Hello,

We sell electric floor heating through electricians and need a digital wall thermostat to go with it. It switches a heater of up to 3,600 W at 230 V on a 16 A circuit, by hand or by a weekly schedule, using room air and the two-wire floor probe we supply. We expect 100,000 a year. It is a mid-priced product: cost matters, but it must look good beside glossy white switches, with one bright metallic accent.

It goes into the usual 68 mm round flush box (DIN 49073). The opening is 60 mm, narrowed to 52 mm between the rounded screw posts. The 3.2 mm screws are 60 mm apart, with heads 6 mm across and 2 mm high. Boxes are often turned by up to 10 degrees. Please stay within 28 mm behind the wall face and 20 mm in front. The face must hide the hole and 5 mm of broken plaster all round, but stay under 100 mm square.

The user needs a visible display of at least 50 x 25 mm and four keys that work at 3 N or less. The clock must survive a 12-hour power cut. The thermostat itself should draw under 2 W.

There is no earth in many boxes. Mains wires are 2.5 mm² solid, come from behind, and may be pulled or pushed with 50 N. Keep 5 mm of creepage from mains to any metal that can be touched. The cover must stand a 50 N pull wherever it is gripped, and the face a 100 N push. Use is indoors and dry, IP20.

Decorators take the front off. The wiring must stay fixed to the wall meanwhile, and they must not be able to damage anything by refitting the front blind or upside down.

Our plant moulds plastics and assembles electronics by hand. The toolroom wants straight-opening moulds and will build one side slide for the whole product, no more.

## Design

**What the brief settles**

The heater takes 3,600 / 230 = 15.7 A, so relay, terminals and copper must all carry 16 A. The mechanical cases are 50 N on a wire, 50 N outward on the cover and 100 N inward on the face. Without an earth, mains has to stay inside its own plastic housing. Sizes below are in mm, with z measured out from the wall.

**Where the mains goes**

1. **Mains behind the wall, display in front.** An isolated supply module stands 19.5 high. Put before the wall, it would leave 0.5 of the permitted 20 for board, display and covers. Behind the wall the stack is 2.0 to the board, 1.6 of board, 19.5 of supply, 0.8 of air and 1.1 of floor: 25.0. The front stack ends at a lens face 17.0 from the wall; keys and trim reach 17.6.

2. **An isolated 5 V supply.** A capacitor dropper is cheaper, but its low side is live. Keys, air sensor and the probe in the floor would then all need mains insulation. With isolation, only four low-voltage lines cross to the front.

3. **A steel plate carries the wiring.** One box holding everything would bring the wires out with the front. Instead, a 1 mm galvanised plate screws to the box and keeps the power module. Four curved slots, 3.6 wide on a 60 circle, let it turn 12 degrees either way.

4. **Cup and lid close through the plate.** The cup is 50 across its flats, to pass the posts, and 57.5 across its rounded corners. The lid's two clips snap into it, trapping plate and power board without screws. The outermost mains wire lies 8.75 off centre and the catches about 23.6, so one clip takes 50 x (23.6 + 8.75) / 47.2 = 34 N. Prying raises that to an estimated 43 N. The catch faces are square, so this load has no slope on which to push the clips inward. They have 0.15 of end play.

**Plugging in blind**

5. **Guides first, pins last.** Two pointed tongues on the plate enter forks in the back cover. They reach full width 5.5 before home, with 0.15 of play a side. The socket enters the lid's shroud at 3.6 and meets the pins at 2.8. The shroud stands 0.8 above the pins, so an upside-down unit lands on plastic.

6. **The frame is the lock.** Screws through the face would show. Four hooks inside the frame catch in lugs on the plate, and ribs press the front unit home. The hooks stay bent by 0.25, which takes out rattle. Notches in the lower rim admit a screwdriver.

**Display and keys in 17 mm**

7. **A display clamped without solder.** An elastomer strip 5.5 high joins glass and board across a 4.6 gap, a squeeze of 16%. Its thrust would bow the board between upper screws 66.6 apart, so two board ears hook into the shell. Their windows use the one permitted slide. A 1.0 foam strip in a 0.7 gap holds the lower edge of the glass.

8. **Four keys in one moulding.** Separate caps would mean four pieces to place and retain by hand. Here each cap sits on an arm 2.6 wide and 1.0 thick. The arm is free for 6.2, with the load 9.3 from its root. For 0.5 of travel it needs 0.5 x 3 x 2,300 x 0.217 / (9.3³ − 3.1³) = about 1 N if the spine is rigid. The tilting stem meets the 1.6 N switch 1.2 further out, so a press in the middle of the cap takes about 2.7 N in all.

**Reading the room, not the relay**

9. **The air sensor sits at the lower left.** It lies on a slotted tongue of the board, 39 from the box centre and so outside the 68 hole, and 52 from the relay. Six frame notches of 3 x 4 give about 70 mm² of inlet. Hoods on the back cover keep air from the upper and lower screw slots out of that path.

10. **A supercapacitor keeps the clock.** It avoids a battery that someone must replace: 0.22 F x 1.3 V / 4 µA = 20 hours.

**Making it at 100,000 a year**

- Frame, front shell and back cover: injection-moulded flame-retardant PC-ABS. The cavity reaches through the frame's window to form the hook barbs.
- Cup and lid: flame-retardant PC, for its place round the mains. Side openings in the cup run out to steps, and slots through the lid's flange form the catches, so both moulds open straight.
- Key strip and LCD holder: moulded flame-retardant ABS.
- Metallic accent: a bar in plating-grade ABS, chrome-plated, with a hidden flange.
- Plate: progressive die, then tumbling to remove burrs.
- Lens, tape, foam, protective film and pull tab: steel-rule dies. The lens is hard-coated polycarbonate.
- Boards: FR4. The power board has 70 µm copper on both sides.
- Bought: LCD, contact strip, backlight, switches, link header and socket, screws, and the electronic parts, including relay, terminals and supply.

**Assembly**

1. Solder socket and switches to the logic board, and the link header to the power board. Press in the holder, lay in and solder the backlight, then add foam and contact strip.
2. Put the chrome bar and key strip in the shell and heat-stake the pegs.
3. Drop in the glass. Enter the board's ears at a tilt and swing the board down.
4. Add the back cover and four screws, then tape and lens.
5. Lay plate and power board on the lid and snap on the cup.
6. Plug in the front unit, snap on the frame, test, and add film and tab.

**Check against the brief**

- 16 A, 3,600 W: not shown. At 230 V, 15.7 A leaves 2% under a 16 A rating; the parts' warming in the cup is to be worked out and tested. A 3,600 W heater takes 17.2 A at 253 V, so one near the limit wants a contactor; the buyer has yet to agree.
- Own draw under 2 W: estimated 0.8 W; to be tested. Contacts and terminals lose about 1.5 W more at full load.
- Box opening and posts: met, 57.5 and 50 against 60 and 52.
- Depth behind the wall: met, 25.0, or 25.15 with the cup drawn back through its play, against 28.
- Depth in front: met, 17.6 against 20.
- Box screws' heads: met; on the 1.0 plate they reach 3.0, and the back cover starts at 3.5.
- Face: met, 86 x 89 against the 78 circle to hide and the 100 limit.
- Turned boxes: met. The slots allow 12 degrees, and at 10 degrees the cup still clears the rounded posts by about 0.5. The slots do not suit the M3.5 or M4 screws of square boxes.
- Display: met, 58.6 x 31.7 visible against 50 x 25.
- Manual control, weekly schedule, air and floor sensing: not shown; the firmware is to be tested.
- Keys: about 2.7 N by calculation when pressed in the middle, but missed at the lower edge, 6.8 from the arm's root. There, with the arm bending from a rigid spine, a press takes about 4.3 N: 3.0 against the switch and 1.3 for the arm. Switch and arm must be made softer, then tested.
- Clock: 20 hours by calculation; to be tested, as is the crystal's rate.
- 2.5 mm² wire: met for the usual 3.4 over the insulation, with terminals of that size and 3.8 entries; missed at the standard's upper limit of 3.9. The entries must be widened.
- 50 N on a wire: to be tested.
- Creepage: estimated 5.6, falling to 5.0 at the end of tolerances. No margin; the shortest path must be lengthened, then measured.
- 50 N cover pull: missed at the worst grip. Estimates are 51 to 81 N for a straight pull, but only 31 to 44 N when the bands are pinched at their middle. Only isolated 5 V and the bare plate, insulated from the mains, lie behind. First mouldings need a pull test. Before their mould is cut, the return ramps of the frame's hooks must be made squarer, at an angle still to be worked out, to hold 50 N at this grip yet still draw the frame tight and yield to a screwdriver.
- 100 N push: to be tested. The 1 mm lens may touch the glass, 1.4 behind it; its sag and the load on the glass must first be worked out.
- IP20: met; no opening admits a finger.
- Front removal and blind refitting: met by the plate, guides and shroud.
- One slide: met.
- Cost: not costed; to be worked out before release.

Other points are open. The cup may reach an estimated 58 to 65 °C under unbroken full load, near the supply's full-load rating; what it may deliver at that heat must be worked out. Self-heating needs a measured firmware correction. Pocket floors are 1.1 thick, so both resins must keep their flame rating there. The small fuse and the lack of a separate mains filter may not pass approval tests. A fuse that can't break a short circuit could burst or start a fire in the cup, so before any unit is connected to the mains it must give way to one rated to break the fault current of a house circuit. Room for it and for a filter on the power board is still to be worked out. The model doesn't yet have this new fuse, the squarer ramps on the frame's hooks, the wider wire entries, the longer creepage path or the softer keys.

design.py (build123d, millimetres) builds the pieces and their assembly, and ends with product, the parts list, where each made piece names the folder of its shop programs. Its other words: bodies: what moves as one, the first standing still; joins: how the copies of a body hold; joints: a tree, each at 0 in the pose drawn; stops: copies that meet at the end of a range; followers: pushed along until they touch; order: each copy with the way it comes from, and how far; show: about six seconds of the product at work; stands: false if it is held, hung or bolted down; mounted: what a wall, door or bench holds; set: formed after fitting; limbs: a latch, tab or flap that bends as part of its piece; yearly: how many are made in a year; spec: the ratings, loads, sizes and flows of such a product; turn: leaves its place by turning.

FILE: design.py
"""Flush-mounted thermostat for electric floor heating, 230 V 16 A.

Pieces are drawn as on the wall: x to the right, y up, z out of the wall's face.
The cup and the power board are drawn from behind, with z into the wall.
"""
from math import degrees, radians, tan

from build123d import *


DRAFT, RIB_DRAFT = 1, 0.5
PLAY = 0.2  # a side, between mouldings
PILOT_PLAY = 0.15  # a side, in the guides that bring the link together
RIB = 1.0
RELIEF = 0.4  # depth of the pockets over the boards' tallest parts

# Frame: a pillow with a scoop across it, widest at its rim, where the mould parts. Rows are height, width, length, corner radius.
FRAME_W, FRAME_H, FRAME_WALL, FRAME_RIM = 86, 89, 1.8, 1  # air leaves behind the rim
PILLOW = [(FRAME_RIM, FRAME_W, FRAME_H, 5.5), (3, 85.8, 88.8, 5.5), (5, 85.4, 88.4, 5.5), (9, 84.2, 87, 5.4),
          (12, 82.4, 84.8, 5), (14.2, 79.4, 81.2, 4.4), (15.6, 75.6, 76.6, 3.6), (16.2, 71, 71, 2.5)]
PILLOW_ROOM = [(FRAME_RIM, 82.4, 85.4, 3.7), (2.9, 82.2, 85.2, 3.7), (4.8, 81.8, 84.8, 3.7), (8.6, 80.7, 83.5, 3.7),
               (11.2, 79.2, 81.6, 3.4), (12.9, 76.9, 78.7, 3.1), (13.9, 74.2, 75.2, 2.8), (14.4, 70.4, 70.4, 2.2)]
SCOOP_Z, SCOOP_Y, SCOOP_ANGLE, SCOOP_R, CREST_R = 14, 32, 28, 6, 2
HOOK_X, HOOK_W, HOOK_T, GUSSET_Z = 21.5, 9, 1.3, 10.5
HOOK_BARB, HOOK_PRELOAD, HOOK_RAMP = 0.8, 0.25, 68  # seated, a hook stays bent by its preload
REST_X, REST_PITCH = 38.2, 20  # ribs that press the front unit on to the plate
INLET_W, INLET_H, INLET_PITCH, INLET_COUNT = 3, 4, 4.5, 3  # notches for room air, and for a screwdriver to prise the frame off

# Front shell
SHELL_W, SHELL_H, SHELL_R, SHELL_EDGE, FACE_Z = 75.4, 62, 3.8, 1, 17  # depth before the wall
SHELL_WALL, FACE_T, SHELL_RIM = 1.5, 1.6, 5
INSIDE_Z = FACE_Z - FACE_T
LENS_W, LENS_H, LENS_R, LENS_Y, LENS_T, LENS_PLAY = 70, 40, 1.5, 7.7, 1, 0.25
VIEW_W, VIEW_H, VIEW_R = 58.6, 31.7, 0.5
TAPE_T, LEDGE_T = 0.2, 1.2
RECESS_Z = FACE_Z - LENS_T - TAPE_T
FILM_T, TAB_X, TAB_W, TAB_H, TAB_R = 0.1, 36.6, 7.2, 8.2, 1
BAR_L, BAR_W, BAR_Y, BAR_PROUD = 19, 3.4, -26.3, 0.6
GROOVE_L, GROOVE_W, GROOVE_DEPTH, SWELL_W, SWELL_FROM, SWELL_TO = 67.4, 1.1, 0.4, 4.8, 9.5, 15.8
VENT_X, VENT_W, VENT_H, VENT_PITCH = 30.5, 2.4, 6.5, 4
SCREW_D, SCREW_L, SCREW_PILOT, SCREW_CLEAR, SCREW_SINK, BOSS_D = 2.2, 10, 1.85, 2.5, 0.6, 4.6
SCREWS = [(side * x, y) for x, y in ((33.3, 20), (32.3, -20)) for side in (-1, 1)]

# Keys
KEY_W, KEY_H, KEY_R, KEY_Y, KEY_PITCH, KEY_PROUD, SYMBOL_DEPTH = 9, 5, 0.9, -17.7, 16.2, 0.6, 0.3
KEY_NAMES = ["menu", "up", "down", "power"]
KEY_XS = [(i - 1.5) * KEY_PITCH for i in range(4)]
KEY_PLAY, KEY_DRAFT = 0.3, 2  # a cap tilts in its hole as it goes in
KEY_FLANGE, STRIP_T, ARM_W, SPINE_W, ROOT_Y = 0.6, 1, 2.6, 2, -27
STEM_T, STEM_L, STEM_GAP = 1.2, 2.4, 0.25  # the gap keeps a key at rest from closing its switch
BAR_FLANGE_W, BAR_FLANGE_T = 5, 1
STRIP_Z = INSIDE_Z - BAR_FLANGE_T - STRIP_T
BAR_PEG_X, END_PEG_X, PEG_D, PEG_HOLE, PEG_PAD, PEG_HEAD_D, PEG_HEAD_H = KEY_PITCH, 2 * KEY_PITCH, 1.8, 2.05, 4.4, 2.8, 0.6
PEGS = [(x, BAR_Y) for x in (-END_PEG_X, -BAR_PEG_X, BAR_PEG_X, END_PEG_X)]
SWITCH_W, SWITCH_BODY_H, SWITCH_H, PLUNGER_D, KEY_TRAVEL = 6, 3.4, 4.3, 3.5, 0.25  # 6 x 6 tactile switch

# Display stack
GLASS_W, GLASS_H, GLASS_Y, GLASS_T, GLASS_LEDGE = 61.4, 40, 8.7, 2.8, 4
GLASS_Z = RECESS_Z - LEDGE_T - GLASS_T
LIGHT_W, LIGHT_H, LIGHT_Y, LIGHT_T, LEAD_D = 58.8, 33.6, 7.1, 2.5, 0.6
LED_TAB_L, LED_TAB_W = 4, 9  # the LEDs sit in a tab beside the window
LIGHT_LEADS = [(1.2 - LIGHT_W / 2 - LED_TAB_L, LIGHT_Y + side * 2.5) for side in (1, -1)]
CONTACT_L, CONTACT_W, CONTACT_H, CONTACT_Y = 56, 2, 5.5, 26.4  # elastomer strip
FOAM_L, FOAM_W, FOAM_T = 56, 3, 1
HOLDER_PEGS, HOLDER_PEG_D = [(side * 31.8, -7) for side in (-1, 1)], 2

# Logic board
BOARD_T, LOGIC_W, LOGIC_H, LOGIC_R, LOGIC_Z = 1.6, 71.8, 58.2, 2, 7
LOGIC_TOP = LOGIC_Z + BOARD_T
EAR_X, EAR_W, EAR_L, EAR_R = 8, 4, 1.6, 0.6  # two ears hook into the shell, or the contact strip would bow the board
SENSOR_X, SENSOR_Y, SENSOR_TONGUE, SENSOR_SLOT_W, SENSOR_SLOT_L = -29, -26.5, 4, 1.5, 6  # outside the wall box, away from the relay
CHIP_X, CHIP_Y, CHIP_W, REGULATOR_X, REGULATOR_Y, REGULATOR_W = -6, 0, 16, 26, 3, 4  # the room that each takes with its leads
LINK_X, LINK_Y, LINK_PITCH, LINK_PINS = 13.5, 10.6, 2.54, 4
PIN_W, PIN_L, HEADER_H, SOCKET_H = 0.64, 4, 3.8, 4  # surface-mount 2.54 mm header and low socket
SHROUD_L, SHROUD_W = LINK_PINS * LINK_PITCH + 2 * PILOT_PLAY, LINK_PITCH + 2 * PILOT_PLAY  # one bore takes header and socket
SHROUD_WALL, SHROUD_TOP, FUNNEL = 1.2, 6.6, 0.6

# Back cover
COVER_W, COVER_T, POST_D, LIP_T, LIP_L = 80, 1.5, 2, 1.2, 28
FOOT_D, FOOT_X, FOOT_Y, RAIL_L = 2.8, 35.5, 28.8, 46  # feet under the shell's corners, rails under the frame's ribs
COVER_Z = SHELL_RIM - COVER_T
POSTS = [(x, y) for y in (KEY_Y, CONTACT_Y) for x in (-KEY_PITCH, 0, KEY_PITCH)]  # behind keys and contact strip
HOOD_W, HOOD_FROM, HOOD_TO, RAMP_PITCH = 24.6, 25.6, 34.5, 6  # round the box screws at top and bottom

# Mounting plate, for a 68 mm flush box with screws 60 mm apart (DIN 49073).
PLATE_W, PLATE_H, PLATE_R, PLATE_T, BEND_R = 80, 70, 4, 1, 1
BOX_SCREWS, SLOT_W, SLOT_ARC = 60, 3.6, 24
PILOT_D, PILOT_X, PILOT_Y = 3.2, 34.5, 12
LUG_Y, LUG_W, LUG_Z, LUG_R, LUG_RELIEF = SHELL_H / 2 - PLATE_T, 15, 4.7, 0.5, 1.5  # the frame's hooks catch in these
EYE_W, EYE_TOP = HOOK_W + 1, 3.2
GUIDE_Y, GUIDE_W, GUIDE_Z, GUIDE_POINT = 37, 16, 12.5, 3.5  # two tongues centre the front unit before the link meets

# Power module, 57.5 across its corners and 50 between the box's screw posts.
# It takes fixed wiring, which needs no cord grip; the house's breaker protects the heater.
CUP_W, CUP_R, CUP_DEPTH, CUP_WALL, CUP_EDGE = 50, 16, 25, 1.5, 2.1
MOUTH_W, MOUTH_R = CUP_W - 2 * CUP_WALL, CUP_R - CUP_WALL
POWER_W, POWER_R, POWER_DEPTH = MOUTH_W - 2 * PLAY, MOUTH_R - PLAY, 2
POWER_TOP = POWER_DEPTH + BOARD_T
TERMINAL_H, STEP_DEPTH = 9, 15  # wires go in from the back, screws are driven from the side; the cup is lower there
MAINS_PITCH, MAINS_X, MAINS_Y, MAINS_ENTRY_Y, MAINS_ENTRY_D, MAINS_DRIVER_D = 5, 6.25, -14.8, -16.2, 3.8, 3.4
MAINS_XS = [block * MAINS_X + pole * MAINS_PITCH / 2 for block in (-1, 1) for pole in (-1, 1)]
PROBE_PITCH, PROBE_X, PROBE_Y, PROBE_ENTRY_X, PROBE_ENTRY_D = 3.5, 16.6, 11.5, 15.1, 2.6
DRIVER_Z = POWER_TOP + TERMINAL_H / 2
STEP_Y, PROBE_STEP_X, PROBE_STEP_Y = -13.4, 13.3, 6.3
SUPPLY_W, SUPPLY_L, SUPPLY_H, SUPPLY_X, SUPPLY_Y = 16.5, 30.5, 19.5, 2.75, 4.65  # potted 2 W module
RELAY_X, RELAY_Y, RELAY_VENT_L, RELAY_VENT_W = -13.5, 3.2, 10, 1.5
LID_T, LID_ROOM, SPIGOT_T = 1.2, 1.5, 1.4  # the lid's underside leaves room for the board's leads
LID_TOP = LID_ROOM + LID_T
CLIP_W, CLIP_L, CATCH_W, CATCH_DEPTH, CATCH_BARB = 9, 15.5, 5, 13, 0.7  # the lid's clips lie inside the cup
CATCH_PLAY = 0.15  # the catches are square to their clips, so that the wires' pull or push can't cam them out
CLIP_X, CATCH_Z = MOUTH_W / 2 - PLAY - SPIGOT_T, -CATCH_DEPTH - CATCH_PLAY
NOTCH_L, NOTCH_W = MOUTH_W + 1.2, CATCH_W + 1.2  # in the plate, for their catches to pass
CLIP_STEP_X, CLIP_STEP_W, CLIP_STEP_DEPTH = 22, 14, 17.5


def lean(height, angle=DRAFT):
    return height * tan(radians(angle))


def rounded_block(w, h, r, z0, z1, taper=0, x=0, y=0, edge=0):
    """A rounded rectangle, w by h at z0, that narrows by its draft toward z1, where its edge may be rounded."""
    with BuildPart() as block:
        with BuildSketch(Plane.XY.offset(z0)):
            with Locations((x, y)):
                RectangleRounded(w, h, r)
        extrude(amount=z1 - z0, taper=taper)
        if edge:
            fillet(block.edges().group_by(Axis.Z)[-1 if z1 > z0 else 0], edge)
    return block.part


def relief(w, h, x, y, z, way):
    """A shallow pocket with sloping sides, sunk up (1) or down (-1) from z. Its floor is w by h."""
    return rounded_block(w + 2 * RELIEF, h + 2 * RELIEF, RELIEF + 0.1, z, z + way * RELIEF, 45, x, y)


def prism(profile, width, taper=0):
    """A profile of (y, z) points, drawn out to a width along x; with a taper, its sides lean in from the top down."""
    heights = [z for _, z in profile]
    with BuildPart() as bar:
        with BuildSketch(Plane.YZ):
            Polygon(*profile, align=None)
        extrude(amount=width / 2, both=True)
        if taper:
            with BuildSketch(Plane.XY.offset(max(heights))):
                Rectangle(width, 2 * FRAME_H)
            extrude(amount=min(heights) - max(heights), taper=taper, mode=Mode.INTERSECT)
    return bar.part


def top_and_bottom(x):
    """Four places at +-x, the lower two turned round."""
    return [Pos(side * x, 0) * Rot(0, 0, turn) for turn in (0, 180) for side in (-1, 1)]


def pillow(rows, below=0):
    """The frame's body, lofted through its rows and scooped out between the two bands."""
    floor, run = SCOOP_Z - below, 8
    bank = floor + lean(run, SCOOP_ANGLE)
    foot = SCOOP_Y + lean(below, SCOOP_ANGLE / 2)
    with BuildPart() as body:
        for z, w, h, r in rows:
            with BuildSketch(Plane.XY.offset(z)):
                RectangleRounded(w, h, r)
        loft()
        with BuildSketch(Plane.YZ):
            with BuildLine():
                FilletPolyline((-foot - run, bank), (-foot, floor), (foot, floor), (foot + run, bank), radius=SCOOP_R + below)
                Line((foot + run, bank), (-foot - run, bank))
            make_face()
        extrude(amount=FRAME_W, both=True, mode=Mode.SUBTRACT)
        if not below:
            fillet(body.edges(Select.NEW), CREST_R)
    return body.part


def barb_z(y):
    """Height of a hook's return ramp. It bears on the top of the lug's eye, and draws frame and front unit to the plate."""
    return EYE_TOP + (y - SHELL_H / 2 + HOOK_PRELOAD) / tan(radians(HOOK_RAMP))


def make_frame():
    window, under = SHELL_H / 2 + PLAY, SCOOP_Z - FRAME_WALL
    face, barb = window - lean(under - EYE_TOP, 0.6), SHELL_H / 2 - HOOK_BARB
    hook = prism([(window, under), (face, barb_z(face)), (barb, barb_z(barb)), (barb, barb_z(barb) - 0.3), (window, FRAME_RIM),
                  (window + HOOK_T - 0.2, FRAME_RIM), (window + HOOK_T, under + 1), (window, under + 1)], HOOK_W, DRAFT)
    with BuildPart() as room:
        add(pillow(PILLOW_ROOM, FRAME_WALL))
        with BuildSketch(Plane.XY.offset(SHELL_RIM)):  # ribs that bear on the back cover's hoods and flanges
            with Locations(*top_and_bottom((HOOD_W - RIB) / 2)):
                with Locations((0, window + 0.3)):
                    Rectangle(RIB, 15, align=(Align.CENTER, Align.MIN))
            with GridLocations(2 * REST_X + 5, REST_PITCH, 2, 3):
                Rectangle(5, RIB)
        extrude(amount=FACE_Z, taper=-RIB_DRAFT, mode=Mode.SUBTRACT)
        with BuildSketch(Plane.XY.offset(GUSSET_Z)):  # two gussets tie each hook's root to the outer wall
            with Locations(*top_and_bottom(HOOK_X)):
                with Locations((0, window + HOOK_T / 2)):
                    with GridLocations(HOOK_W - 3, 0, 2, 1):
                        Rectangle(RIB, 15, align=(Align.CENTER, Align.MIN))
        extrude(amount=FACE_Z, taper=-RIB_DRAFT, mode=Mode.SUBTRACT)
    with BuildPart() as frame:
        add(pillow(PILLOW))
        add(room.part, mode=Mode.SUBTRACT)
        add(rounded_block(SHELL_W + 2 * PLAY, 2 * window, SHELL_R + PLAY, under - 2, FACE_Z), mode=Mode.SUBTRACT)
        with Locations(*top_and_bottom(HOOK_X)):
            add(hook)
        with BuildSketch(Plane.XY.offset(FRAME_RIM)):  # inlets, under the shell's vents
            with Locations((-VENT_X, -FRAME_H / 2), (VENT_X, -FRAME_H / 2)):
                with GridLocations(INLET_PITCH, 0, INLET_COUNT, 1):
                    Rectangle(INLET_W, 4 * FRAME_WALL)
        extrude(amount=INLET_H, taper=DRAFT, mode=Mode.SUBTRACT)
    return frame.part


def ear_windows():
    with BuildPart() as pins:
        with BuildSketch(Plane.XZ.offset(-LOGIC_H / 2)):
            with Locations((-EAR_X, LOGIC_Z), (EAR_X, LOGIC_Z)):
                Rectangle(EAR_W + 3 * PLAY, 1.5 * BOARD_T, align=(Align.CENTER, Align.MIN))
        extrude(amount=-3, taper=-DRAFT)
    return pins.part


def make_front_shell(staked=True):
    ledge, upper, lower = RECESS_Z - LEDGE_T, SHELL_H / 2 - 1, LENS_Y - LENS_H / 2 - LEDGE_T
    fence_w, fence_h, fence_z = GLASS_W + 2 * PLAY, GLASS_H + 2 * PLAY, GLASS_Z - PLAY
    with BuildPart() as shell:
        add(rounded_block(SHELL_W, SHELL_H, SHELL_R, SHELL_RIM, FACE_Z, DRAFT, edge=SHELL_EDGE))
        add(rounded_block(SHELL_W - 2 * SHELL_WALL, SHELL_H - 2 * SHELL_WALL, SHELL_R - SHELL_WALL, SHELL_RIM, INSIDE_Z, DRAFT, edge=0.4), mode=Mode.SUBTRACT)

        # ledge under the lens, and the fence round the glass
        add(rounded_block(SHELL_W - 2, upper - lower, SHELL_R - 1, ledge, RECESS_Z, y=(upper + lower) / 2))
        add(rounded_block(fence_w + 2.2 * RIB, fence_h + 2.2 * RIB, RIB, ledge, fence_z, RIB_DRAFT, y=GLASS_Y))
        add(rounded_block(fence_w, fence_h, PLAY, ledge, fence_z, -RIB_DRAFT, y=GLASS_Y), mode=Mode.SUBTRACT)

        # screw bosses, each tied to the side wall
        with BuildSketch(Plane.XY.offset(LOGIC_TOP)):
            for x, y in SCREWS:
                with Locations(Pos(x, y) * Rot(0, 0, 0 if x > 0 else 180)):
                    Circle(BOSS_D / 2)
                    Rectangle(SHELL_W / 2 - abs(x) - 1, BOSS_D - 1.6 if y > 0 else RIB, align=(Align.MIN, Align.CENTER))
        extrude(amount=INSIDE_Z - LOGIC_TOP, taper=-RIB_DRAFT)
        for places, floor in ((SCREWS[:2], ledge), (SCREWS[2:], INSIDE_Z + 0.4)):  # cored down to the wall
            with BuildSketch(Plane.XY.offset(LOGIC_TOP)):
                with Locations(*places):
                    Circle(SCREW_PILOT / 2)
            extrude(amount=floor - LOGIC_TOP, taper=0.6, mode=Mode.SUBTRACT)

        # lens recess, display window, groove, and the holes for keys and bar
        add(rounded_block(LENS_W + 2 * LENS_PLAY, LENS_H + 2 * LENS_PLAY, LENS_R + LENS_PLAY, RECESS_Z, FACE_Z, y=LENS_Y), mode=Mode.SUBTRACT)
        add(rounded_block(VIEW_W + 0.6, VIEW_H + 0.6, 0.3, ledge, FACE_Z, y=LENS_Y), mode=Mode.SUBTRACT)
        with BuildSketch(Plane.XY.offset(FACE_Z)) as groove:
            half = [(-SWELL_TO, GROOVE_W / 2), (-SWELL_FROM, SWELL_W / 2), (SWELL_FROM, SWELL_W / 2), (SWELL_TO, GROOVE_W / 2)]
            with Locations((0, BAR_Y)):
                SlotOverall(GROOVE_L, GROOVE_W)
                Polygon(*[(x, -y) for x, y in half], *half[::-1], align=None)
            fillet([v for v in groove.vertices() if abs(v.X) < SWELL_TO + 1], 6)
        extrude(amount=-GROOVE_DEPTH, taper=35, mode=Mode.SUBTRACT)
        with BuildSketch(Plane.XY.offset(INSIDE_Z)):
            with Locations(*[(x, KEY_Y) for x in KEY_XS]):
                RectangleRounded(KEY_W + 2 * KEY_PLAY, KEY_H + 2 * KEY_PLAY, KEY_R + KEY_PLAY)
            with Locations((0, BAR_Y)):
                SlotOverall(BAR_L + 2 * PLAY, BAR_W + 2 * PLAY)
        extrude(amount=FACE_T, mode=Mode.SUBTRACT)

        # pegs for bar and key strip; the outer two have a shoulder as high as the bar's flange
        with BuildSketch(Plane.XY.offset(INSIDE_Z)):
            with Locations(PEGS[0], PEGS[-1]):
                Circle(PEG_HEAD_D / 2)
        extrude(amount=-BAR_FLANGE_T)
        with BuildSketch(Plane.XY.offset(INSIDE_Z)):
            with Locations(*PEGS):
                Circle(PEG_D / 2)
        extrude(amount=STRIP_Z - INSIDE_Z)
        head_d = PEG_HEAD_D if staked else PEG_D
        with BuildSketch(Plane.XY.offset(STRIP_Z)):
            with Locations(*PEGS):
                Circle(head_d / 2)
        extrude(amount=-PEG_HEAD_H * (PEG_HEAD_D / head_d) ** 2)

        # air comes in at the lower corners, on both sides of the board, and leaves at the upper ones
        with BuildSketch(Plane.XY.offset(SHELL_RIM)):
            with GridLocations(2 * VENT_X, SHELL_H, 2, 2):
                with GridLocations(VENT_PITCH, 0, 2, 1):
                    Rectangle(VENT_W, 2.5 * SHELL_WALL)
        extrude(amount=VENT_H, taper=DRAFT, mode=Mode.SUBTRACT)
        add(ear_windows(), mode=Mode.SUBTRACT)
    return shell.part


def key_symbols():
    """Book, up, down and power, each at its key."""
    menu, up, down, power = [(x, KEY_Y) for x in KEY_XS]
    with BuildSketch() as page:
        with BuildLine():
            Polyline((0.15, 1), (0.15, -1.3), (2.2, -1.3), (2.2, 1))
            ThreePointArc((2.2, 1), (1.2, 1.4), (0.15, 1))
        make_face()
        mirror(about=Plane.YZ)
    with BuildSketch() as symbols:
        with Locations(power):
            Circle(1.8)
            Circle(1.25, mode=Mode.SUBTRACT)
            Rectangle(1.7, 2, align=(Align.CENTER, Align.MIN), mode=Mode.SUBTRACT)
            with Locations((0, 0.6)):
                Rectangle(0.55, 2.2)
        with Locations(menu):
            add(page.sketch)
        with Locations(Pos(up), Pos(down) * Rot(0, 0, 180)):
            Polygon((-1.6, -1.4), (1.6, -1.4), (0, 1.5), align=None)
    return symbols.sketch

def make_key_strip():
    top = FACE_Z + KEY_PROUD
    keys = [(x, KEY_Y) for x in KEY_XS]
    with BuildPart() as strip:
        with BuildSketch(Plane.XY.offset(STRIP_Z)):  # spine, peg eyes and spring arms
            with Locations((0, ROOT_Y - SPINE_W / 2)):
                Rectangle(2 * END_PEG_X, SPINE_W)
            with Locations(*PEGS):
                Circle(PEG_PAD / 2)
                Circle(PEG_HOLE / 2, mode=Mode.SUBTRACT)
            with Locations(*keys):
                Rectangle(ARM_W, KEY_Y - ROOT_Y, align=(Align.CENTER, Align.MAX))
        extrude(amount=STRIP_T)
        with BuildSketch(Plane.XY.offset(STRIP_Z)):  # flanges behind the shell
            with Locations(*keys):
                RectangleRounded(KEY_W + 2 * KEY_FLANGE, KEY_H + 2 * KEY_FLANGE, KEY_R + KEY_FLANGE)
        extrude(amount=INSIDE_Z - STRIP_Z)
        with BuildSketch(Plane.XY.offset(INSIDE_Z)):  # caps
            with Locations(*keys):
                RectangleRounded(KEY_W, KEY_H, KEY_R)
        extrude(amount=top - INSIDE_Z, taper=KEY_DRAFT)
        fillet(strip.edges().group_by(Axis.Z)[-1], 0.4)
        with BuildSketch(Plane.XY.offset(top)):
            add(key_symbols())
        extrude(amount=-SYMBOL_DEPTH, mode=Mode.SUBTRACT)
        with BuildSketch(Plane.XY.offset(STRIP_Z)):  # cored out on both sides of the stem
            with Locations(*keys):
                Rectangle(KEY_W - 2, KEY_H - 2)
                Rectangle(STEM_T, KEY_H, mode=Mode.SUBTRACT)
        extrude(amount=top - STRIP_Z - 1.3, taper=DRAFT, mode=Mode.SUBTRACT)
        with BuildSketch(Plane.XY.offset(STRIP_Z)):  # stems
            with Locations(*keys):
                Rectangle(STEM_T, STEM_L)
        extrude(amount=LOGIC_TOP + SWITCH_H + STEM_GAP - STRIP_Z)
        with BuildSketch(Plane.XY.offset(STRIP_Z)):  # two posts carry a push on the chrome bar into the board
            with Locations(*[(x, ROOT_Y - SPINE_W / 2) for x in KEY_XS[1:3]]):
                Circle(PEG_D / 2)
        extrude(amount=LOGIC_TOP + PLAY - STRIP_Z, taper=DRAFT)
    return strip.part

def make_chrome_bar():
    height = FACE_T + BAR_PROUD
    with BuildPart() as bar:
        with BuildSketch():
            SlotOverall(BAR_L, BAR_W)
        extrude(amount=height)
        fillet(bar.edges().group_by(Axis.Z)[-1], 1.4)
        with BuildSketch():  # flange
            SlotOverall(2 * BAR_PEG_X + BAR_FLANGE_W, BAR_FLANGE_W)
            with GridLocations(2 * BAR_PEG_X, 0, 2, 1):
                Circle(PEG_HOLE / 2, mode=Mode.SUBTRACT)
        extrude(amount=-BAR_FLANGE_T)
        with BuildSketch(Plane.XY.offset(-BAR_FLANGE_T)):  # cored from behind
            SlotOverall(BAR_L - 2.2, BAR_W - 2.2)
        extrude(amount=height - 0.4, mode=Mode.SUBTRACT)
    return bar.part


def make_lens():
    return rounded_block(LENS_W, LENS_H, LENS_R, 0, LENS_T)


def make_lens_tape():
    with BuildPart() as tape:
        with BuildSketch():
            RectangleRounded(LENS_W, LENS_H, LENS_R)
            RectangleRounded(VIEW_W, VIEW_H, VIEW_R, mode=Mode.SUBTRACT)
        extrude(amount=TAPE_T)
    return tape.part


def make_film():
    with BuildPart() as film:
        with BuildSketch():
            RectangleRounded(LENS_W, LENS_H, LENS_R)
            with Locations((TAB_X + TAB_W, LENS_H / 2)):  # tongue for the pull tab
                RectangleRounded(2 * TAB_W, TAB_H, TAB_R, align=Align.MAX)
        extrude(amount=FILM_T)
    return film.part


def make_pull_tab():
    with BuildPart() as tab:
        with BuildSketch() as outline:
            Rectangle(TAB_W, TAB_H, align=(Align.MIN, Align.MAX))
            fillet(outline.vertices().group_by(Axis.X)[-1], TAB_R)
        extrude(amount=FILM_T)
    return tab.part


def make_lcd():
    """Two glasses; the front one overhangs at the top and carries the contacts."""
    with BuildPart() as lcd:
        with Locations((0, -GLASS_LEDGE / 2, GLASS_T / 4)):
            Box(GLASS_W, GLASS_H - GLASS_LEDGE, GLASS_T / 2)
        with Locations((0, 0, 0.75 * GLASS_T)):
            Box(GLASS_W, GLASS_H, GLASS_T / 2)
    return lcd.part


def make_contact_strip():
    """At its free height. Squeezed by about 15% between board and glass, it also holds the glass against the shell's ledge."""
    with BuildPart() as strip:
        Box(CONTACT_L, CONTACT_W, CONTACT_H, align=(Align.CENTER, Align.CENTER, Align.MIN))
    return strip.part


def light_outline(margin=0):
    with BuildSketch() as outline:
        with Locations((0, LIGHT_Y)):
            RectangleRounded(LIGHT_W + 2 * margin, LIGHT_H + 2 * margin, 0.3 + margin)
        with Locations((-LIGHT_W / 2, LIGHT_Y)):
            RectangleRounded(2 * (LED_TAB_L + margin), LED_TAB_W + 2 * margin, 0.3 + margin)
    return outline.sketch


def make_backlight():
    with BuildPart() as light:
        extrude(light_outline(), amount=LIGHT_T)
        with Locations(*LIGHT_LEADS):
            Cylinder(LEAD_D / 2, BOARD_T + 0.8, align=(Align.CENTER, Align.CENTER, Align.MAX))
    return light.part


def make_lcd_holder():
    """Pegged into the board, it places the backlight for soldering and carries the contact strip. It stops short of the glass."""
    with BuildPart() as holder:
        add(rounded_block(GLASS_W, GLASS_H, 0.8, 0, LIGHT_T, DRAFT, y=GLASS_Y))
        add(rounded_block(2 * (LED_TAB_L + 1.4), LED_TAB_W + 2.8, 1.5, 0, LIGHT_T, DRAFT, x=-LIGHT_W / 2, y=LIGHT_Y))
        with BuildSketch():
            with Locations(*HOLDER_PEGS):
                Circle(HOLDER_PEG_D)
        extrude(amount=1.2 * RIB)
        with BuildSketch():
            add(light_outline(PLAY))
            with Locations((0, CONTACT_Y)):
                RectangleRounded(CONTACT_L + 2 * PLAY, CONTACT_W + 2 * PLAY, PLAY)
                with GridLocations(CONTACT_L / 2, CONTACT_W + 2 * PLAY, 2, 2):  # nibs grip the strip
                    SlotOverall(2, 3 * PLAY, mode=Mode.SUBTRACT)
        extrude(amount=LIGHT_T, mode=Mode.SUBTRACT)
        with BuildSketch():
            with Locations(*HOLDER_PEGS):
                Circle(HOLDER_PEG_D / 2 + 0.04)
        extrude(amount=-BOARD_T - 0.4)
        chamfer(holder.edges().group_by(Axis.Z)[0], 0.3)
    return holder.part


def make_foam_strip():
    """At its free height. Squeezed by 30%, it holds the glass's lower edge to the shell, and holder and backlight to the board."""
    return rounded_block(FOAM_L, FOAM_W, 0.5, 0, FOAM_T)


def make_switch_body():
    with BuildPart() as body:
        Box(SWITCH_W, SWITCH_W, SWITCH_BODY_H, align=(Align.CENTER, Align.CENTER, Align.MIN))
        with GridLocations(SWITCH_W + 1.5, 4.5, 2, 2):
            Box(1.5, 0.7, 0.3, align=(Align.CENTER, Align.CENTER, Align.MIN))
        with Locations((0, 0, SWITCH_BODY_H)):
            Hole(PLUNGER_D / 2 + 0.05, 2 + KEY_TRAVEL)
    return body.part


def make_switch_plunger():
    with BuildPart() as plunger:
        with BuildSketch(Plane.XY.offset(SWITCH_BODY_H - 2)):
            Circle(PLUNGER_D / 2)
        extrude(amount=SWITCH_H - SWITCH_BODY_H + 2)
    return plunger.part


def logic_outline():
    """Two slots leave the air thermistor on a tongue of its own."""
    with BuildSketch() as outline:
        RectangleRounded(LOGIC_W, LOGIC_H, LOGIC_R)
        with Locations((-EAR_X, LOGIC_H / 2), (EAR_X, LOGIC_H / 2)):
            Rectangle(EAR_W, EAR_L, align=(Align.CENTER, Align.MIN))
        fillet([v for v in outline.vertices() if v.Y > 0 and abs(v.X) < EAR_X + EAR_W], EAR_R)
        with Locations((SENSOR_X, -LOGIC_H / 2)):
            with GridLocations(SENSOR_TONGUE + SENSOR_SLOT_W, 0, 2, 1):
                SlotOverall(2 * SENSOR_SLOT_L, SENSOR_SLOT_W, rotation=90, mode=Mode.SUBTRACT)
    return outline.sketch


def make_logic_board():
    with BuildPart() as board:
        with BuildSketch():
            add(logic_outline())
            with Locations(*SCREWS):
                Circle(SCREW_CLEAR / 2, mode=Mode.SUBTRACT)
            with Locations(*LIGHT_LEADS):
                Circle(LEAD_D / 2 + 0.1, mode=Mode.SUBTRACT)
            with Locations(*HOLDER_PEGS):
                Circle(HOLDER_PEG_D / 2, mode=Mode.SUBTRACT)
        extrude(amount=BOARD_T)
    return board.part


def link_feet(length, thickness):
    """Solder feet, which point up and down in turn."""
    with BuildPart() as feet:
        with Locations(*[Pos((i - (LINK_PINS - 1) / 2) * LINK_PITCH, 0) * Rot(0, 0, 180 * i) for i in range(LINK_PINS)]):
            Box(PIN_W, length, thickness, align=(Align.CENTER, Align.MAX, Align.MIN))
    return feet.part


def make_link_socket():
    with BuildPart() as socket:
        Box(LINK_PINS * LINK_PITCH, LINK_PITCH, SOCKET_H, align=(Align.CENTER, Align.CENTER, Align.MAX))
        with BuildSketch(Plane.XY.offset(-SOCKET_H)):
            with GridLocations(LINK_PITCH, 0, LINK_PINS, 1):
                Rectangle(PIN_W, PIN_W)
        extrude(amount=SOCKET_H - 0.2, mode=Mode.SUBTRACT)
        add(Rot(180, 0, 0) * link_feet(2.3, 0.2))
    return socket.part


def make_link_header():
    with BuildPart() as header:
        with Locations((0, 0, HEADER_H)):
            Box(LINK_PINS * LINK_PITCH, LINK_PITCH, LINK_PITCH, align=(Align.CENTER, Align.CENTER, Align.MAX))
        with GridLocations(LINK_PITCH, 0, LINK_PINS, 1):
            Box(PIN_W, PIN_W, HEADER_H + PIN_L, align=(Align.CENTER, Align.CENTER, Align.MIN))
        add(link_feet(2.5, PIN_W))
    return header.part


def make_back_cover():
    seat, stand = GUIDE_Y - PILOT_PLAY, PLATE_T - COVER_Z
    ramp = prism([(HOOD_TO - 0.3, COVER_Z), (HOOD_TO - 0.3, COVER_Z + HOOD_TO - seat), (HOOD_TO, COVER_Z + HOOD_TO - seat), (seat, COVER_Z)], 1.2 * RIB)
    with BuildPart() as cover:
        with BuildSketch(Plane.XY.offset(COVER_Z)):
            RectangleRounded(COVER_W, SHELL_H, SHELL_R)
            RectangleRounded(HOOD_W, 2 * (GUIDE_Y + 2 * PLATE_T), 0.5)
            with GridLocations(0, 2 * (seat + 2), 1, 2):  # forks for the plate's guides
                Rectangle(GUIDE_W + 2 * PILOT_PLAY, 4, mode=Mode.SUBTRACT)
            with GridLocations(2 * HOOK_X, SHELL_H, 2, 2):  # notches for its lugs
                RectangleRounded(LUG_W + 1, 2 * SHELL_WALL, 0.5, mode=Mode.SUBTRACT)
        extrude(amount=COVER_T)
        with BuildSketch(Plane.XY.offset(SHELL_RIM)):  # spacers, posts and lips that carry the board
            with Locations(*SCREWS):
                Circle(BOSS_D / 2)
            with Locations(*POSTS):
                Circle(POST_D / 2)
            with GridLocations(SHELL_W - 2 * (SHELL_WALL + PLAY) - LIP_T, 0, 2, 1):
                Rectangle(LIP_T, LIP_L)
        extrude(amount=LOGIC_Z - SHELL_RIM, taper=RIB_DRAFT)
        with BuildSketch(Plane.XY.offset(COVER_Z)):  # feet, rails, and hoods that keep the box's air from the vents; all stand on the plate
            Rectangle(HOOD_W, 2 * HOOD_TO)
            Rectangle(HOOD_W - 2 * RIB, 2 * (HOOD_TO - RIB), mode=Mode.SUBTRACT)
            Rectangle(HOOD_W, 2 * HOOD_FROM, mode=Mode.SUBTRACT)
            with GridLocations(2 * FOOT_X, 2 * FOOT_Y, 2, 2):
                Circle(FOOT_D / 2)
            with GridLocations(2 * REST_X + LIP_T, 0, 2, 1):
                Rectangle(LIP_T, RAIL_L)
        extrude(amount=stand, taper=RIB_DRAFT)
        with Locations(*top_and_bottom(RAMP_PITCH / 2)):  # ramps lead the guides into the forks
            add(ramp)
        with BuildSketch(Plane.XY.offset(COVER_Z)):  # screw holes, window for the link's shroud, vents
            with Locations(*SCREWS):
                Circle(SCREW_CLEAR / 2)
            with Locations((LINK_X, LINK_Y)):
                RectangleRounded(SHROUD_L + 2 * SHROUD_WALL + 1.2, SHROUD_W + 2 * SHROUD_WALL + 1.2, 1.5)
            with Locations((0, 20)):
                with GridLocations(VENT_PITCH, 0, 10, 1):
                    SlotOverall(6, 1.5, rotation=90)
        extrude(amount=LOGIC_Z - COVER_Z, taper=-DRAFT, mode=Mode.SUBTRACT)
        with BuildSketch(Plane.XY.offset(COVER_Z)):  # seats for the screws' heads
            with Locations(*SCREWS):
                Circle(BOSS_D / 2)
        extrude(amount=SCREW_SINK, mode=Mode.SUBTRACT)
        for x, y, w in ((CHIP_X, CHIP_Y, CHIP_W), (REGULATOR_X, REGULATOR_Y, REGULATOR_W)):  # room over controller and regulator
            add(relief(w, w, x, y, SHELL_RIM, -1), mode=Mode.SUBTRACT)
    return cover.part


def bent_tab(y, width, height):
    """A tab bent up from the plate, with its inner face at y."""
    rise = PLATE_T + BEND_R
    with BuildPart() as tab:
        with BuildSketch(Plane.YZ):
            with Locations((y - BEND_R, rise)):
                Circle(rise)
                Circle(BEND_R, mode=Mode.SUBTRACT)
                Rectangle(rise, rise, align=(Align.MIN, Align.MAX), mode=Mode.INTERSECT)
            with Locations((y, rise)):
                Rectangle(PLATE_T, height - rise, align=Align.MIN)
        extrude(amount=width / 2, both=True)
    return tab.part


def make_plate():
    start = LUG_Y - BEND_R
    arc = CenterArc((0, 0), BOX_SCREWS / 2, -SLOT_ARC / 2, SLOT_ARC)
    with BuildPart() as lug:
        add(bent_tab(LUG_Y, LUG_W, LUG_Z))
        fillet(lug.edges().filter_by(Axis.Y).group_by(Axis.Z)[-1], LUG_R)
        with BuildSketch(Plane.XZ):  # the eye runs right through the bend
            RectangleRounded(EYE_W, 2 * EYE_TOP, LUG_R)
        extrude(amount=-PLATE_H, mode=Mode.SUBTRACT)
    with BuildPart() as guide:
        add(bent_tab(GUIDE_Y, GUIDE_W, GUIDE_Z))
        chamfer(guide.edges().filter_by(Axis.Y).group_by(Axis.Z)[-1], GUIDE_POINT)
    with BuildPart() as plate:
        with BuildSketch():
            RectangleRounded(PLATE_W, PLATE_H, PLATE_R)
            Rectangle(GUIDE_W, 2 * (GUIDE_Y - BEND_R))
            RectangleRounded(MOUTH_W, MOUTH_W, MOUTH_R, mode=Mode.SUBTRACT)
            RectangleRounded(NOTCH_L, NOTCH_W, LUG_R, mode=Mode.SUBTRACT)
            with PolarLocations(0, 4):  # curved slots for the box's screws
                SlotArc(arc, SLOT_W, mode=Mode.SUBTRACT)
            with GridLocations(2 * PILOT_X, 2 * PILOT_Y, 2, 2):
                Circle(PILOT_D / 2, mode=Mode.SUBTRACT)
            with Locations(*top_and_bottom(HOOK_X)):  # the lugs are cut from the rim, with a relief on each side
                with Locations((0, start)):
                    Rectangle(LUG_W + 2 * LUG_RELIEF, PLATE_H, align=(Align.CENTER, Align.MIN), mode=Mode.SUBTRACT)
                    RectangleRounded(EYE_W, LUG_RELIEF, LUG_R, mode=Mode.SUBTRACT)
                    with GridLocations(LUG_W + LUG_RELIEF, 0, 2, 1):
                        Circle(LUG_RELIEF / 2, mode=Mode.SUBTRACT)
        extrude(amount=PLATE_T)
        with Locations(*top_and_bottom(HOOK_X)):
            add(lug.part)
        with PolarLocations(0, 2):
            add(guide.part)
    return plate.part


def catch_slot():
    """The way through the lid's flange to a clip's catch."""
    inner, outer = CLIP_X + 1.1, CUP_W / 2 + 1
    return prism([(inner, LID_TOP), (inner + lean(CATCH_DEPTH, 0.6), CATCH_Z), (outer, CATCH_Z), (outer + 1, LID_TOP)], CATCH_W + 0.6, DRAFT)


def lid_room():
    return rounded_block(2 * CLIP_X, 2 * CLIP_X, MOUTH_R - PLAY - SPIGOT_T, -POWER_DEPTH, LID_ROOM, RIB_DRAFT, edge=0.5)


def make_cup_lid():
    outer, tip = CLIP_X + SPIGOT_T, MOUTH_W / 2 - lean(CATCH_DEPTH) + CATCH_BARB
    end, link = outer - lean(CLIP_L + PLATE_T, 0.6), dict(x=LINK_X, y=LINK_Y)
    clip = prism([(CLIP_X, PLATE_T), (CLIP_X, -POWER_DEPTH), (CLIP_X + lean(CLIP_L, 0.6), -CLIP_L), (end, -CLIP_L), (outer, PLATE_T)], CLIP_W, DRAFT)
    catch = prism([(end - 0.5, CATCH_Z), (end - 0.5, -CLIP_L), (end, -CLIP_L), (tip, CATCH_Z - 0.4), (tip, CATCH_Z)], CATCH_W)
    with BuildPart() as lid:
        add(rounded_block(CUP_W, CUP_W, CUP_R, PLATE_T, LID_TOP, edge=0.5))
        add(rounded_block(2 * outer, 2 * outer, MOUTH_R - PLAY, PLATE_T, -POWER_DEPTH, 0.6))
        add(lid_room(), mode=Mode.SUBTRACT)
        with Locations(Rot(0, 0, 90), Rot(0, 0, -90)):
            add(clip)
            add(catch)
            add(catch_slot(), mode=Mode.SUBTRACT)

        # The shroud stands taller than the link's pins: it guards them, funnels the socket on to them, and stops a front unit that is upside down.
        for z in (SHROUD_TOP, LID_ROOM - 1):
            add(rounded_block(SHROUD_L + 2 * SHROUD_WALL, SHROUD_W + 2 * SHROUD_WALL, SHROUD_WALL, LID_ROOM, z, RIB_DRAFT, **link))
        for z0, z1, taper in ((LID_ROOM, SHROUD_TOP, RIB_DRAFT), (SHROUD_TOP - FUNNEL, SHROUD_TOP, 45), (LID_ROOM, LID_ROOM - 1, 20)):
            with BuildSketch(Plane.XY.offset(z0)):
                with Locations((LINK_X, LINK_Y)):
                    Rectangle(SHROUD_L, SHROUD_W)
            extrude(amount=z1 - z0, taper=-taper, mode=Mode.SUBTRACT)
    return lid.part


def cup_body(inset=0):
    """Stepped down over both terminals, and over the lid's clips."""
    far = CUP_W / 2 + 5
    steps = [(-far, far, -far, STEP_Y, STEP_DEPTH), (PROBE_STEP_X, far, PROBE_STEP_Y, far, STEP_DEPTH),
             *[(x0, x1, -CLIP_STEP_W / 2, CLIP_STEP_W / 2, CLIP_STEP_DEPTH) for x0, x1 in ((-far, -CLIP_STEP_X), (CLIP_STEP_X, far))]]
    with BuildPart() as body:
        add(rounded_block(CUP_W - 2 * inset, CUP_W - 2 * inset, CUP_R - inset, 0, CUP_DEPTH - inset, DRAFT, edge=CUP_EDGE - inset))
        for x0, x1, y0, y1, depth in steps:
            add(rounded_block(x1 - x0 + 2 * inset, y1 - y0 + 2 * inset, 1 + inset, depth - inset, CUP_DEPTH + 1, -DRAFT,
                              x=(x0 + x1) / 2, y=(y0 + y1) / 2), mode=Mode.SUBTRACT)
    return body.part

def make_rear_cup():
    corner, cut = (CUP_W / 2 - CUP_R) * 2 ** 0.5 + MOUTH_R, MOUTH_W / 2 - 0.8
    with BuildPart() as room:
        add(cup_body(CUP_WALL))
        with BuildSketch(Plane.XY.offset(POWER_TOP)):  # ledges for the board
            with PolarLocations(corner, 2, 225, 180):
                Rectangle(4.4, 1.2)
            with Locations((-9, MOUTH_W / 2), (7, MOUTH_W / 2)):
                Rectangle(1.2, 4)
        extrude(amount=CUP_DEPTH, taper=-RIB_DRAFT, mode=Mode.SUBTRACT)
    with BuildPart() as cup:
        add(cup_body())
        add(room.part, mode=Mode.SUBTRACT)
        add(relief(SUPPLY_W, SUPPLY_L, SUPPLY_X, SUPPLY_Y, CUP_DEPTH - CUP_WALL, 1), mode=Mode.SUBTRACT)  # room over the supply
        with BuildSketch(Plane.XY.offset(CATCH_DEPTH)):  # windows for the lid's catches
            with GridLocations(2 * cut + 4, 0, 2, 1):
                Rectangle(4, CATCH_W + 0.6)
        extrude(amount=CLIP_STEP_DEPTH - CATCH_DEPTH, taper=-DRAFT, mode=Mode.SUBTRACT)
        with BuildSketch(Plane.XY.offset(DRIVER_Z - MAINS_DRIVER_D / 2)):  # screwdriver slots, open to the back for the mould
            with Locations(*[(x, -cut) for x in MAINS_XS]):
                Rectangle(MAINS_DRIVER_D, 4, align=(Align.CENTER, Align.MAX))
            with Locations((cut - 1, PROBE_Y)):
                Rectangle(4, PROBE_PITCH + PROBE_ENTRY_D, align=(Align.MIN, Align.CENTER))
        extrude(amount=STEP_DEPTH - DRIVER_Z + MAINS_DRIVER_D / 2, taper=-DRAFT, mode=Mode.SUBTRACT)
        with BuildSketch(Plane.XY.offset(STEP_DEPTH)):  # wire entries
            with Locations(*[(x, MAINS_ENTRY_Y) for x in MAINS_XS]):
                Circle(MAINS_ENTRY_D / 2)
            with Locations((PROBE_ENTRY_X, PROBE_Y)):
                SlotCenterToCenter(PROBE_PITCH, PROBE_ENTRY_D, rotation=90)
        with BuildSketch(Plane.XY.offset(CUP_DEPTH)):  # heat leaves over the relay; the floor over the supply takes the wiring label
            with Locations((RELAY_X, RELAY_Y)):
                with GridLocations(0, VENT_PITCH, 1, 7):
                    SlotOverall(RELAY_VENT_L, RELAY_VENT_W)
        extrude(amount=-CUP_WALL, mode=Mode.SUBTRACT)
    return cup.part


def make_power_board():
    with BuildPart() as board:
        with BuildSketch():
            RectangleRounded(POWER_W, POWER_W, POWER_R)
            with GridLocations(2 * (CLIP_X - 0.4) + 4, 0, 2, 1):  # notches for the lid's clips
                RectangleRounded(4, CLIP_W + 0.6, 0.5, mode=Mode.SUBTRACT)
        extrude(amount=BOARD_T)
    return board.part


def make_screw():
    """Pan-head tapping screw."""
    with BuildPart() as screw:
        with BuildSketch(Plane.XZ):
            Polygon((0, -SCREW_L), (0.2, -SCREW_L), (SCREW_D / 2, 1.76 - SCREW_L), (SCREW_D / 2, 0), (2.1, 0), (2.1, 1.06), (1.4, 1.83), (0, 1.83), align=None)
        revolve()
        with Locations((0, 0, 1.83)):
            for angle in (0, 90):
                Box(2.2, 0.5, 1.9, rotation=(0, 0, angle), mode=Mode.SUBTRACT)
    return screw.part


WALL = Pos(0, 0, FRAME_H / 2) * Rot(90, 0, 0)
BEHIND = WALL * Rot(0, 180, 0)

if __name__ == "__main__":
    switch_body, switch_plunger, screw = make_switch_body(), make_switch_plunger(), make_screw()
    assembly = Compound(children=[
        WALL * make_plate(),  # Mounting plate-1
        BEHIND * make_rear_cup(),  # Rear cup-1
        BEHIND * Pos(0, 0, POWER_DEPTH) * make_power_board(),  # Power board-1
        WALL * Pos(LINK_X, LINK_Y, -POWER_DEPTH) * make_link_header(),  # Link header-1
        WALL * make_cup_lid(),  # Cup lid-1
        WALL * make_back_cover(),  # Back cover-1
        *[WALL * Pos(x, y, COVER_Z + SCREW_SINK) * Rot(180, 0, 0) * screw for x, y in SCREWS],  # Screw
        WALL * Pos(0, 0, LOGIC_Z) * make_logic_board(),  # Logic board-1
        WALL * Pos(LINK_X, LINK_Y, LOGIC_Z) * make_link_socket(),  # Link socket-1
        *[WALL * Pos(x, KEY_Y, LOGIC_TOP) * switch_body for x in KEY_XS],  # Switch body
        *[WALL * Pos(x, KEY_Y, LOGIC_TOP) * switch_plunger for x in KEY_XS],  # Switch plunger
        WALL * Pos(0, 0, LOGIC_TOP) * make_backlight(),  # Backlight-1
        WALL * Pos(0, 0, LOGIC_TOP) * make_lcd_holder(),  # LCD holder-1
        WALL * Pos(0, CONTACT_Y, LOGIC_TOP) * make_contact_strip(),  # Contact strip-1
        WALL * Pos(0, GLASS_Y - (GLASS_H - FOAM_W) / 2, LOGIC_TOP + LIGHT_T) * make_foam_strip(),  # Foam strip-1
        WALL * Pos(0, GLASS_Y, GLASS_Z) * make_lcd(),  # LCD-1
        WALL * make_key_strip(),  # Key strip-1
        WALL * Pos(0, BAR_Y, INSIDE_Z) * make_chrome_bar(),  # Chrome bar-1
        WALL * make_front_shell(),  # Front shell-1
        WALL * Pos(0, LENS_Y, RECESS_Z) * make_lens_tape(),  # Lens tape-1
        WALL * Pos(0, LENS_Y, RECESS_Z + TAPE_T) * make_lens(),  # Lens-1
        WALL * Pos(0, LENS_Y, FACE_Z) * make_film(),  # Protective film-1
        WALL * Pos(TAB_X, LENS_Y + LENS_H / 2, FACE_Z + FILM_T) * make_pull_tab(),  # Pull tab-1
        WALL * make_frame(),  # Frame-1
    ])


def on_wall(x, y, z):
    return [x, -z, y + FRAME_H / 2]


def put(*copies, way, travel=25):
    return {"put": list(copies), "from": way, "travel": travel}


FRONT, BACK = [0, -1, 0], [0, 1, 0]
WHITE = "#f4efe8 plastic"
SWITCH = "tactile switch 6 x 6 x 4.3 SMD, 1.6 N, 12 V 50 mA"
KEY_ANGLE = round(degrees((STEM_GAP + KEY_TRAVEL) / (KEY_Y + STEM_L / 2 - ROOT_Y)), 2)  # until the switch bottoms
NUMBERS = range(1, 5)
SWING = 15  # degrees at which the logic board's ears go in

product = {
    "name": "Flush-mounted floor-heating thermostat",
    "yearly": 100000,
    "pieces": {
        "Frame": {"folder": "frame", "material": "PC-ABS V0", "finish": WHITE},
        "Front shell": {"folder": "front_shell", "material": "PC-ABS V0", "finish": WHITE, "set": True},
        "Key strip": {"folder": "key_strip", "material": "ABS V0", "finish": WHITE},
        "Chrome bar": {"folder": "chrome_bar", "material": "ABS", "finish": "chrome"},
        "Lens": {"folder": "lens", "material": "PC", "finish": "clear"},
        "Lens tape": {"folder": "lens_tape", "material": "PET", "finish": "#050505 plastic"},  # PET with acrylic adhesive on both faces
        "Protective film": {"folder": "film", "material": "PET", "finish": "clear"},
        "Pull tab": {"folder": "pull_tab", "material": "PET", "finish": "#00603a plastic"},
        "LCD holder": {"folder": "lcd_holder", "material": "ABS V0", "finish": WHITE},
        "Foam strip": {"folder": "foam_strip", "material": "foam", "finish": "black rubber"},
        "Logic board": {"folder": "logic_board", "material": "FR4", "finish": "green plastic"},
        "Back cover": {"folder": "back_cover", "material": "PC-ABS V0", "finish": WHITE},
        "Mounting plate": {"folder": "plate", "material": "galvanised steel DX51D", "finish": "zinc steel"},
        "Cup lid": {"folder": "cup_lid", "material": "PC V0", "finish": "dark grey plastic"},
        "Power board": {"folder": "power_board", "material": "FR4", "finish": "green plastic"},
        "Rear cup": {"folder": "rear_cup", "material": "PC V0", "finish": "dark grey plastic"},
        "LCD": {"bought": f"segment LCD {GLASS_W} x {GLASS_H}, 4 x 23 segments, 3 V", "material": "glass", "finish": "#66674f plastic", "grams": 15},
        "Contact strip": {"bought": f"elastomer LCD connector {CONTACT_L} x {CONTACT_W} x {CONTACT_H}, soft-sided", "material": "silicone", "finish": "dark grey rubber", "grams": 0.7},
        "Backlight": {"bought": f"LED backlight panel {LIGHT_W} x {LIGHT_H} x {LIGHT_T}, blue, 3 V 20 mA", "material": "acrylic", "finish": "white plastic", "grams": 7},
        # Switches, socket and header are heat-proof nylon with metal contacts
        "Switch body": {"bought": SWITCH, "material": "PA6", "finish": "black plastic", "grams": 0.25},
        "Switch plunger": {"bought": SWITCH, "material": "PA6", "finish": "black plastic", "grams": 0.05},
        "Link socket": {"bought": "pin socket 1 x 4, 2.54 mm, SMD, 4 mm high", "material": "PA6", "finish": "black plastic", "grams": 0.3},
        "Link header": {"bought": "pin header 1 x 4, 2.54 mm, SMD, 4 mm pins", "material": "PA6", "finish": "black plastic", "grams": 0.3},
        "Screw": {"bought": f"TAPPING {SCREW_D}x{SCREW_L}"},
        # The floor probe and the two box screws come loose in the pack and are left out
    },
    "bodies": {"case": ["Mounting plate-1"], **{f"plunger {n}": [f"Switch plunger-{n}"] for n in NUMBERS}},
    "joins": [
        ["Cup lid-1", "Rear cup-1", "snap"],  # plate and power board are trapped between them
        ["Frame-1", "Mounting plate-1", "snap"],  # it traps the front unit, which hangs on the guides and the link and pulls straight off without it
        ["LCD holder-1", "Logic board-1", "press"],
        ["Foam strip-1", "LCD holder-1", "glue"],
        ["Front shell-1", "Key strip-1", "stake"],  # the chrome bar is trapped between them
        ["Lens tape-1", "Front shell-1", "glue"],
        ["Lens-1", "Lens tape-1", "glue"],
        ["Protective film-1", "Lens-1", "glue"],  # low tack: the owner peels it off
        ["Pull tab-1", "Protective film-1", "glue"],
        ["Link header-1", "Power board-1", "solder"],
        ["Link socket-1", "Logic board-1", "solder"],
        ["Backlight-1", "Logic board-1", "solder"],
        *[[f"Switch body-{n}", "Logic board-1", "solder"] for n in NUMBERS],
    ],
    "limbs": [{"name": name, "of": "Key strip-1", "box": [[x - 5.5, ROOT_Y, LOGIC_TOP], [x + 5.5, KEY_Y + 4, FACE_Z + 1]],
               "at": on_wall(x, ROOT_Y, STRIP_Z + STRIP_T / 2), "axis": [-1, 0, 0], "range": [0, KEY_ANGLE]} for name, x in zip(KEY_NAMES, KEY_XS)],
    "joints": [{"name": f"{name} switch", "type": "slide", "on": "case", "moves": f"plunger {n}", "at": on_wall(x, KEY_Y, LOGIC_TOP),
                "axis": BACK, "range": [0, KEY_TRAVEL]} for n, name, x in zip(NUMBERS, KEY_NAMES, KEY_XS)],
    "stops": [{"joint": f"{name} switch", "at": KEY_TRAVEL, "between": [f"Switch plunger-{n}", f"Switch body-{n}"]} for n, name in zip(NUMBERS, KEY_NAMES)],
    "followers": [{"joint": f"{name} switch", "between": [f"Switch plunger-{n}", name], "toward": -1} for n, name in zip(NUMBERS, KEY_NAMES)],
    "order": [
        {"group": "logic", "steps": [
            {"put": ["Logic board-1"]},
            put("Link socket-1", way=BACK),
            *[put(f"Switch body-{n}", f"Switch plunger-{n}", way=FRONT) for n in NUMBERS],
            *[put(copy, way=FRONT) for copy in ("LCD holder-1", "Backlight-1", "Foam strip-1", "Contact strip-1")]]},
        {"group": "front unit", "steps": [
            {"put": ["Front shell-1"]},
            *[put(copy, way=BACK) for copy in ("Chrome bar-1", "Key strip-1", "LCD-1")],
            {"put": ["@logic"], "turn": {"at": on_wall(0, SHELL_H / 2 - SHELL_WALL, LOGIC_Z), "axis": [1, 0, 0], "angle": SWING},
             "path": [[0, lean(EAR_L, SWING), -EAR_L], [0, 25, 0]]},  # ears first, then swung down on to the bosses
            put("Back cover-1", way=BACK),
            put(*[f"Screw-{n}" for n in NUMBERS], way=BACK),
            *[put(copy, way=FRONT) for copy in ("Lens tape-1", "Lens-1")]]},
        {"group": "power", "steps": [{"put": ["Power board-1"]}, put("Link header-1", way=FRONT)]},
        {"put": ["Cup lid-1"]},
        *[put(copy, way=BACK, travel=35) for copy in ("Mounting plate-1", "@power", "Rear cup-1")],
        *[put(copy, way=FRONT, travel=35) for copy in ("@front unit", "Frame-1", "Protective film-1", "Pull tab-1")],
    ],
    "show": [
        {"move": {"power": KEY_ANGLE}, "seconds": 0.5}, {"light": True, "seconds": 0.5}, {"move": {"power": 0}, "seconds": 0.5},
        *[{"move": {name: angle}, "seconds": 0.6} for name in ("menu", "up", "down") for angle in (KEY_ANGLE, 0)],
    ],
    "stands": False,
    "mounted": ["Mounting plate-1"],
    # The watts are those of the heater that it switches; it takes under 1 W itself, and its contacts lose about 1.5 W more
    "spec": {"volts": 230, "watts": 3600, "ip": 20, "size": [FRAME_W, 43, FRAME_H], "mates": [["Mounting plate-1", f"holes {BOX_SCREWS}"]],
             "loads": [{"on": "Front shell-1", "newtons": 100, "way": BACK}, {"on": "Frame-1", "newtons": 100, "way": BACK},  # a hand's push; the wall backs the plate
                       {"on": "Frame-1", "newtons": 50, "way": FRONT}],  # the pull that a fixed cover stands
             "work": [{"drive": name, "by": "finger", "out": f"{name} switch", "travel": KEY_TRAVEL, "newtons": 1.6} for name in KEY_NAMES]},
}
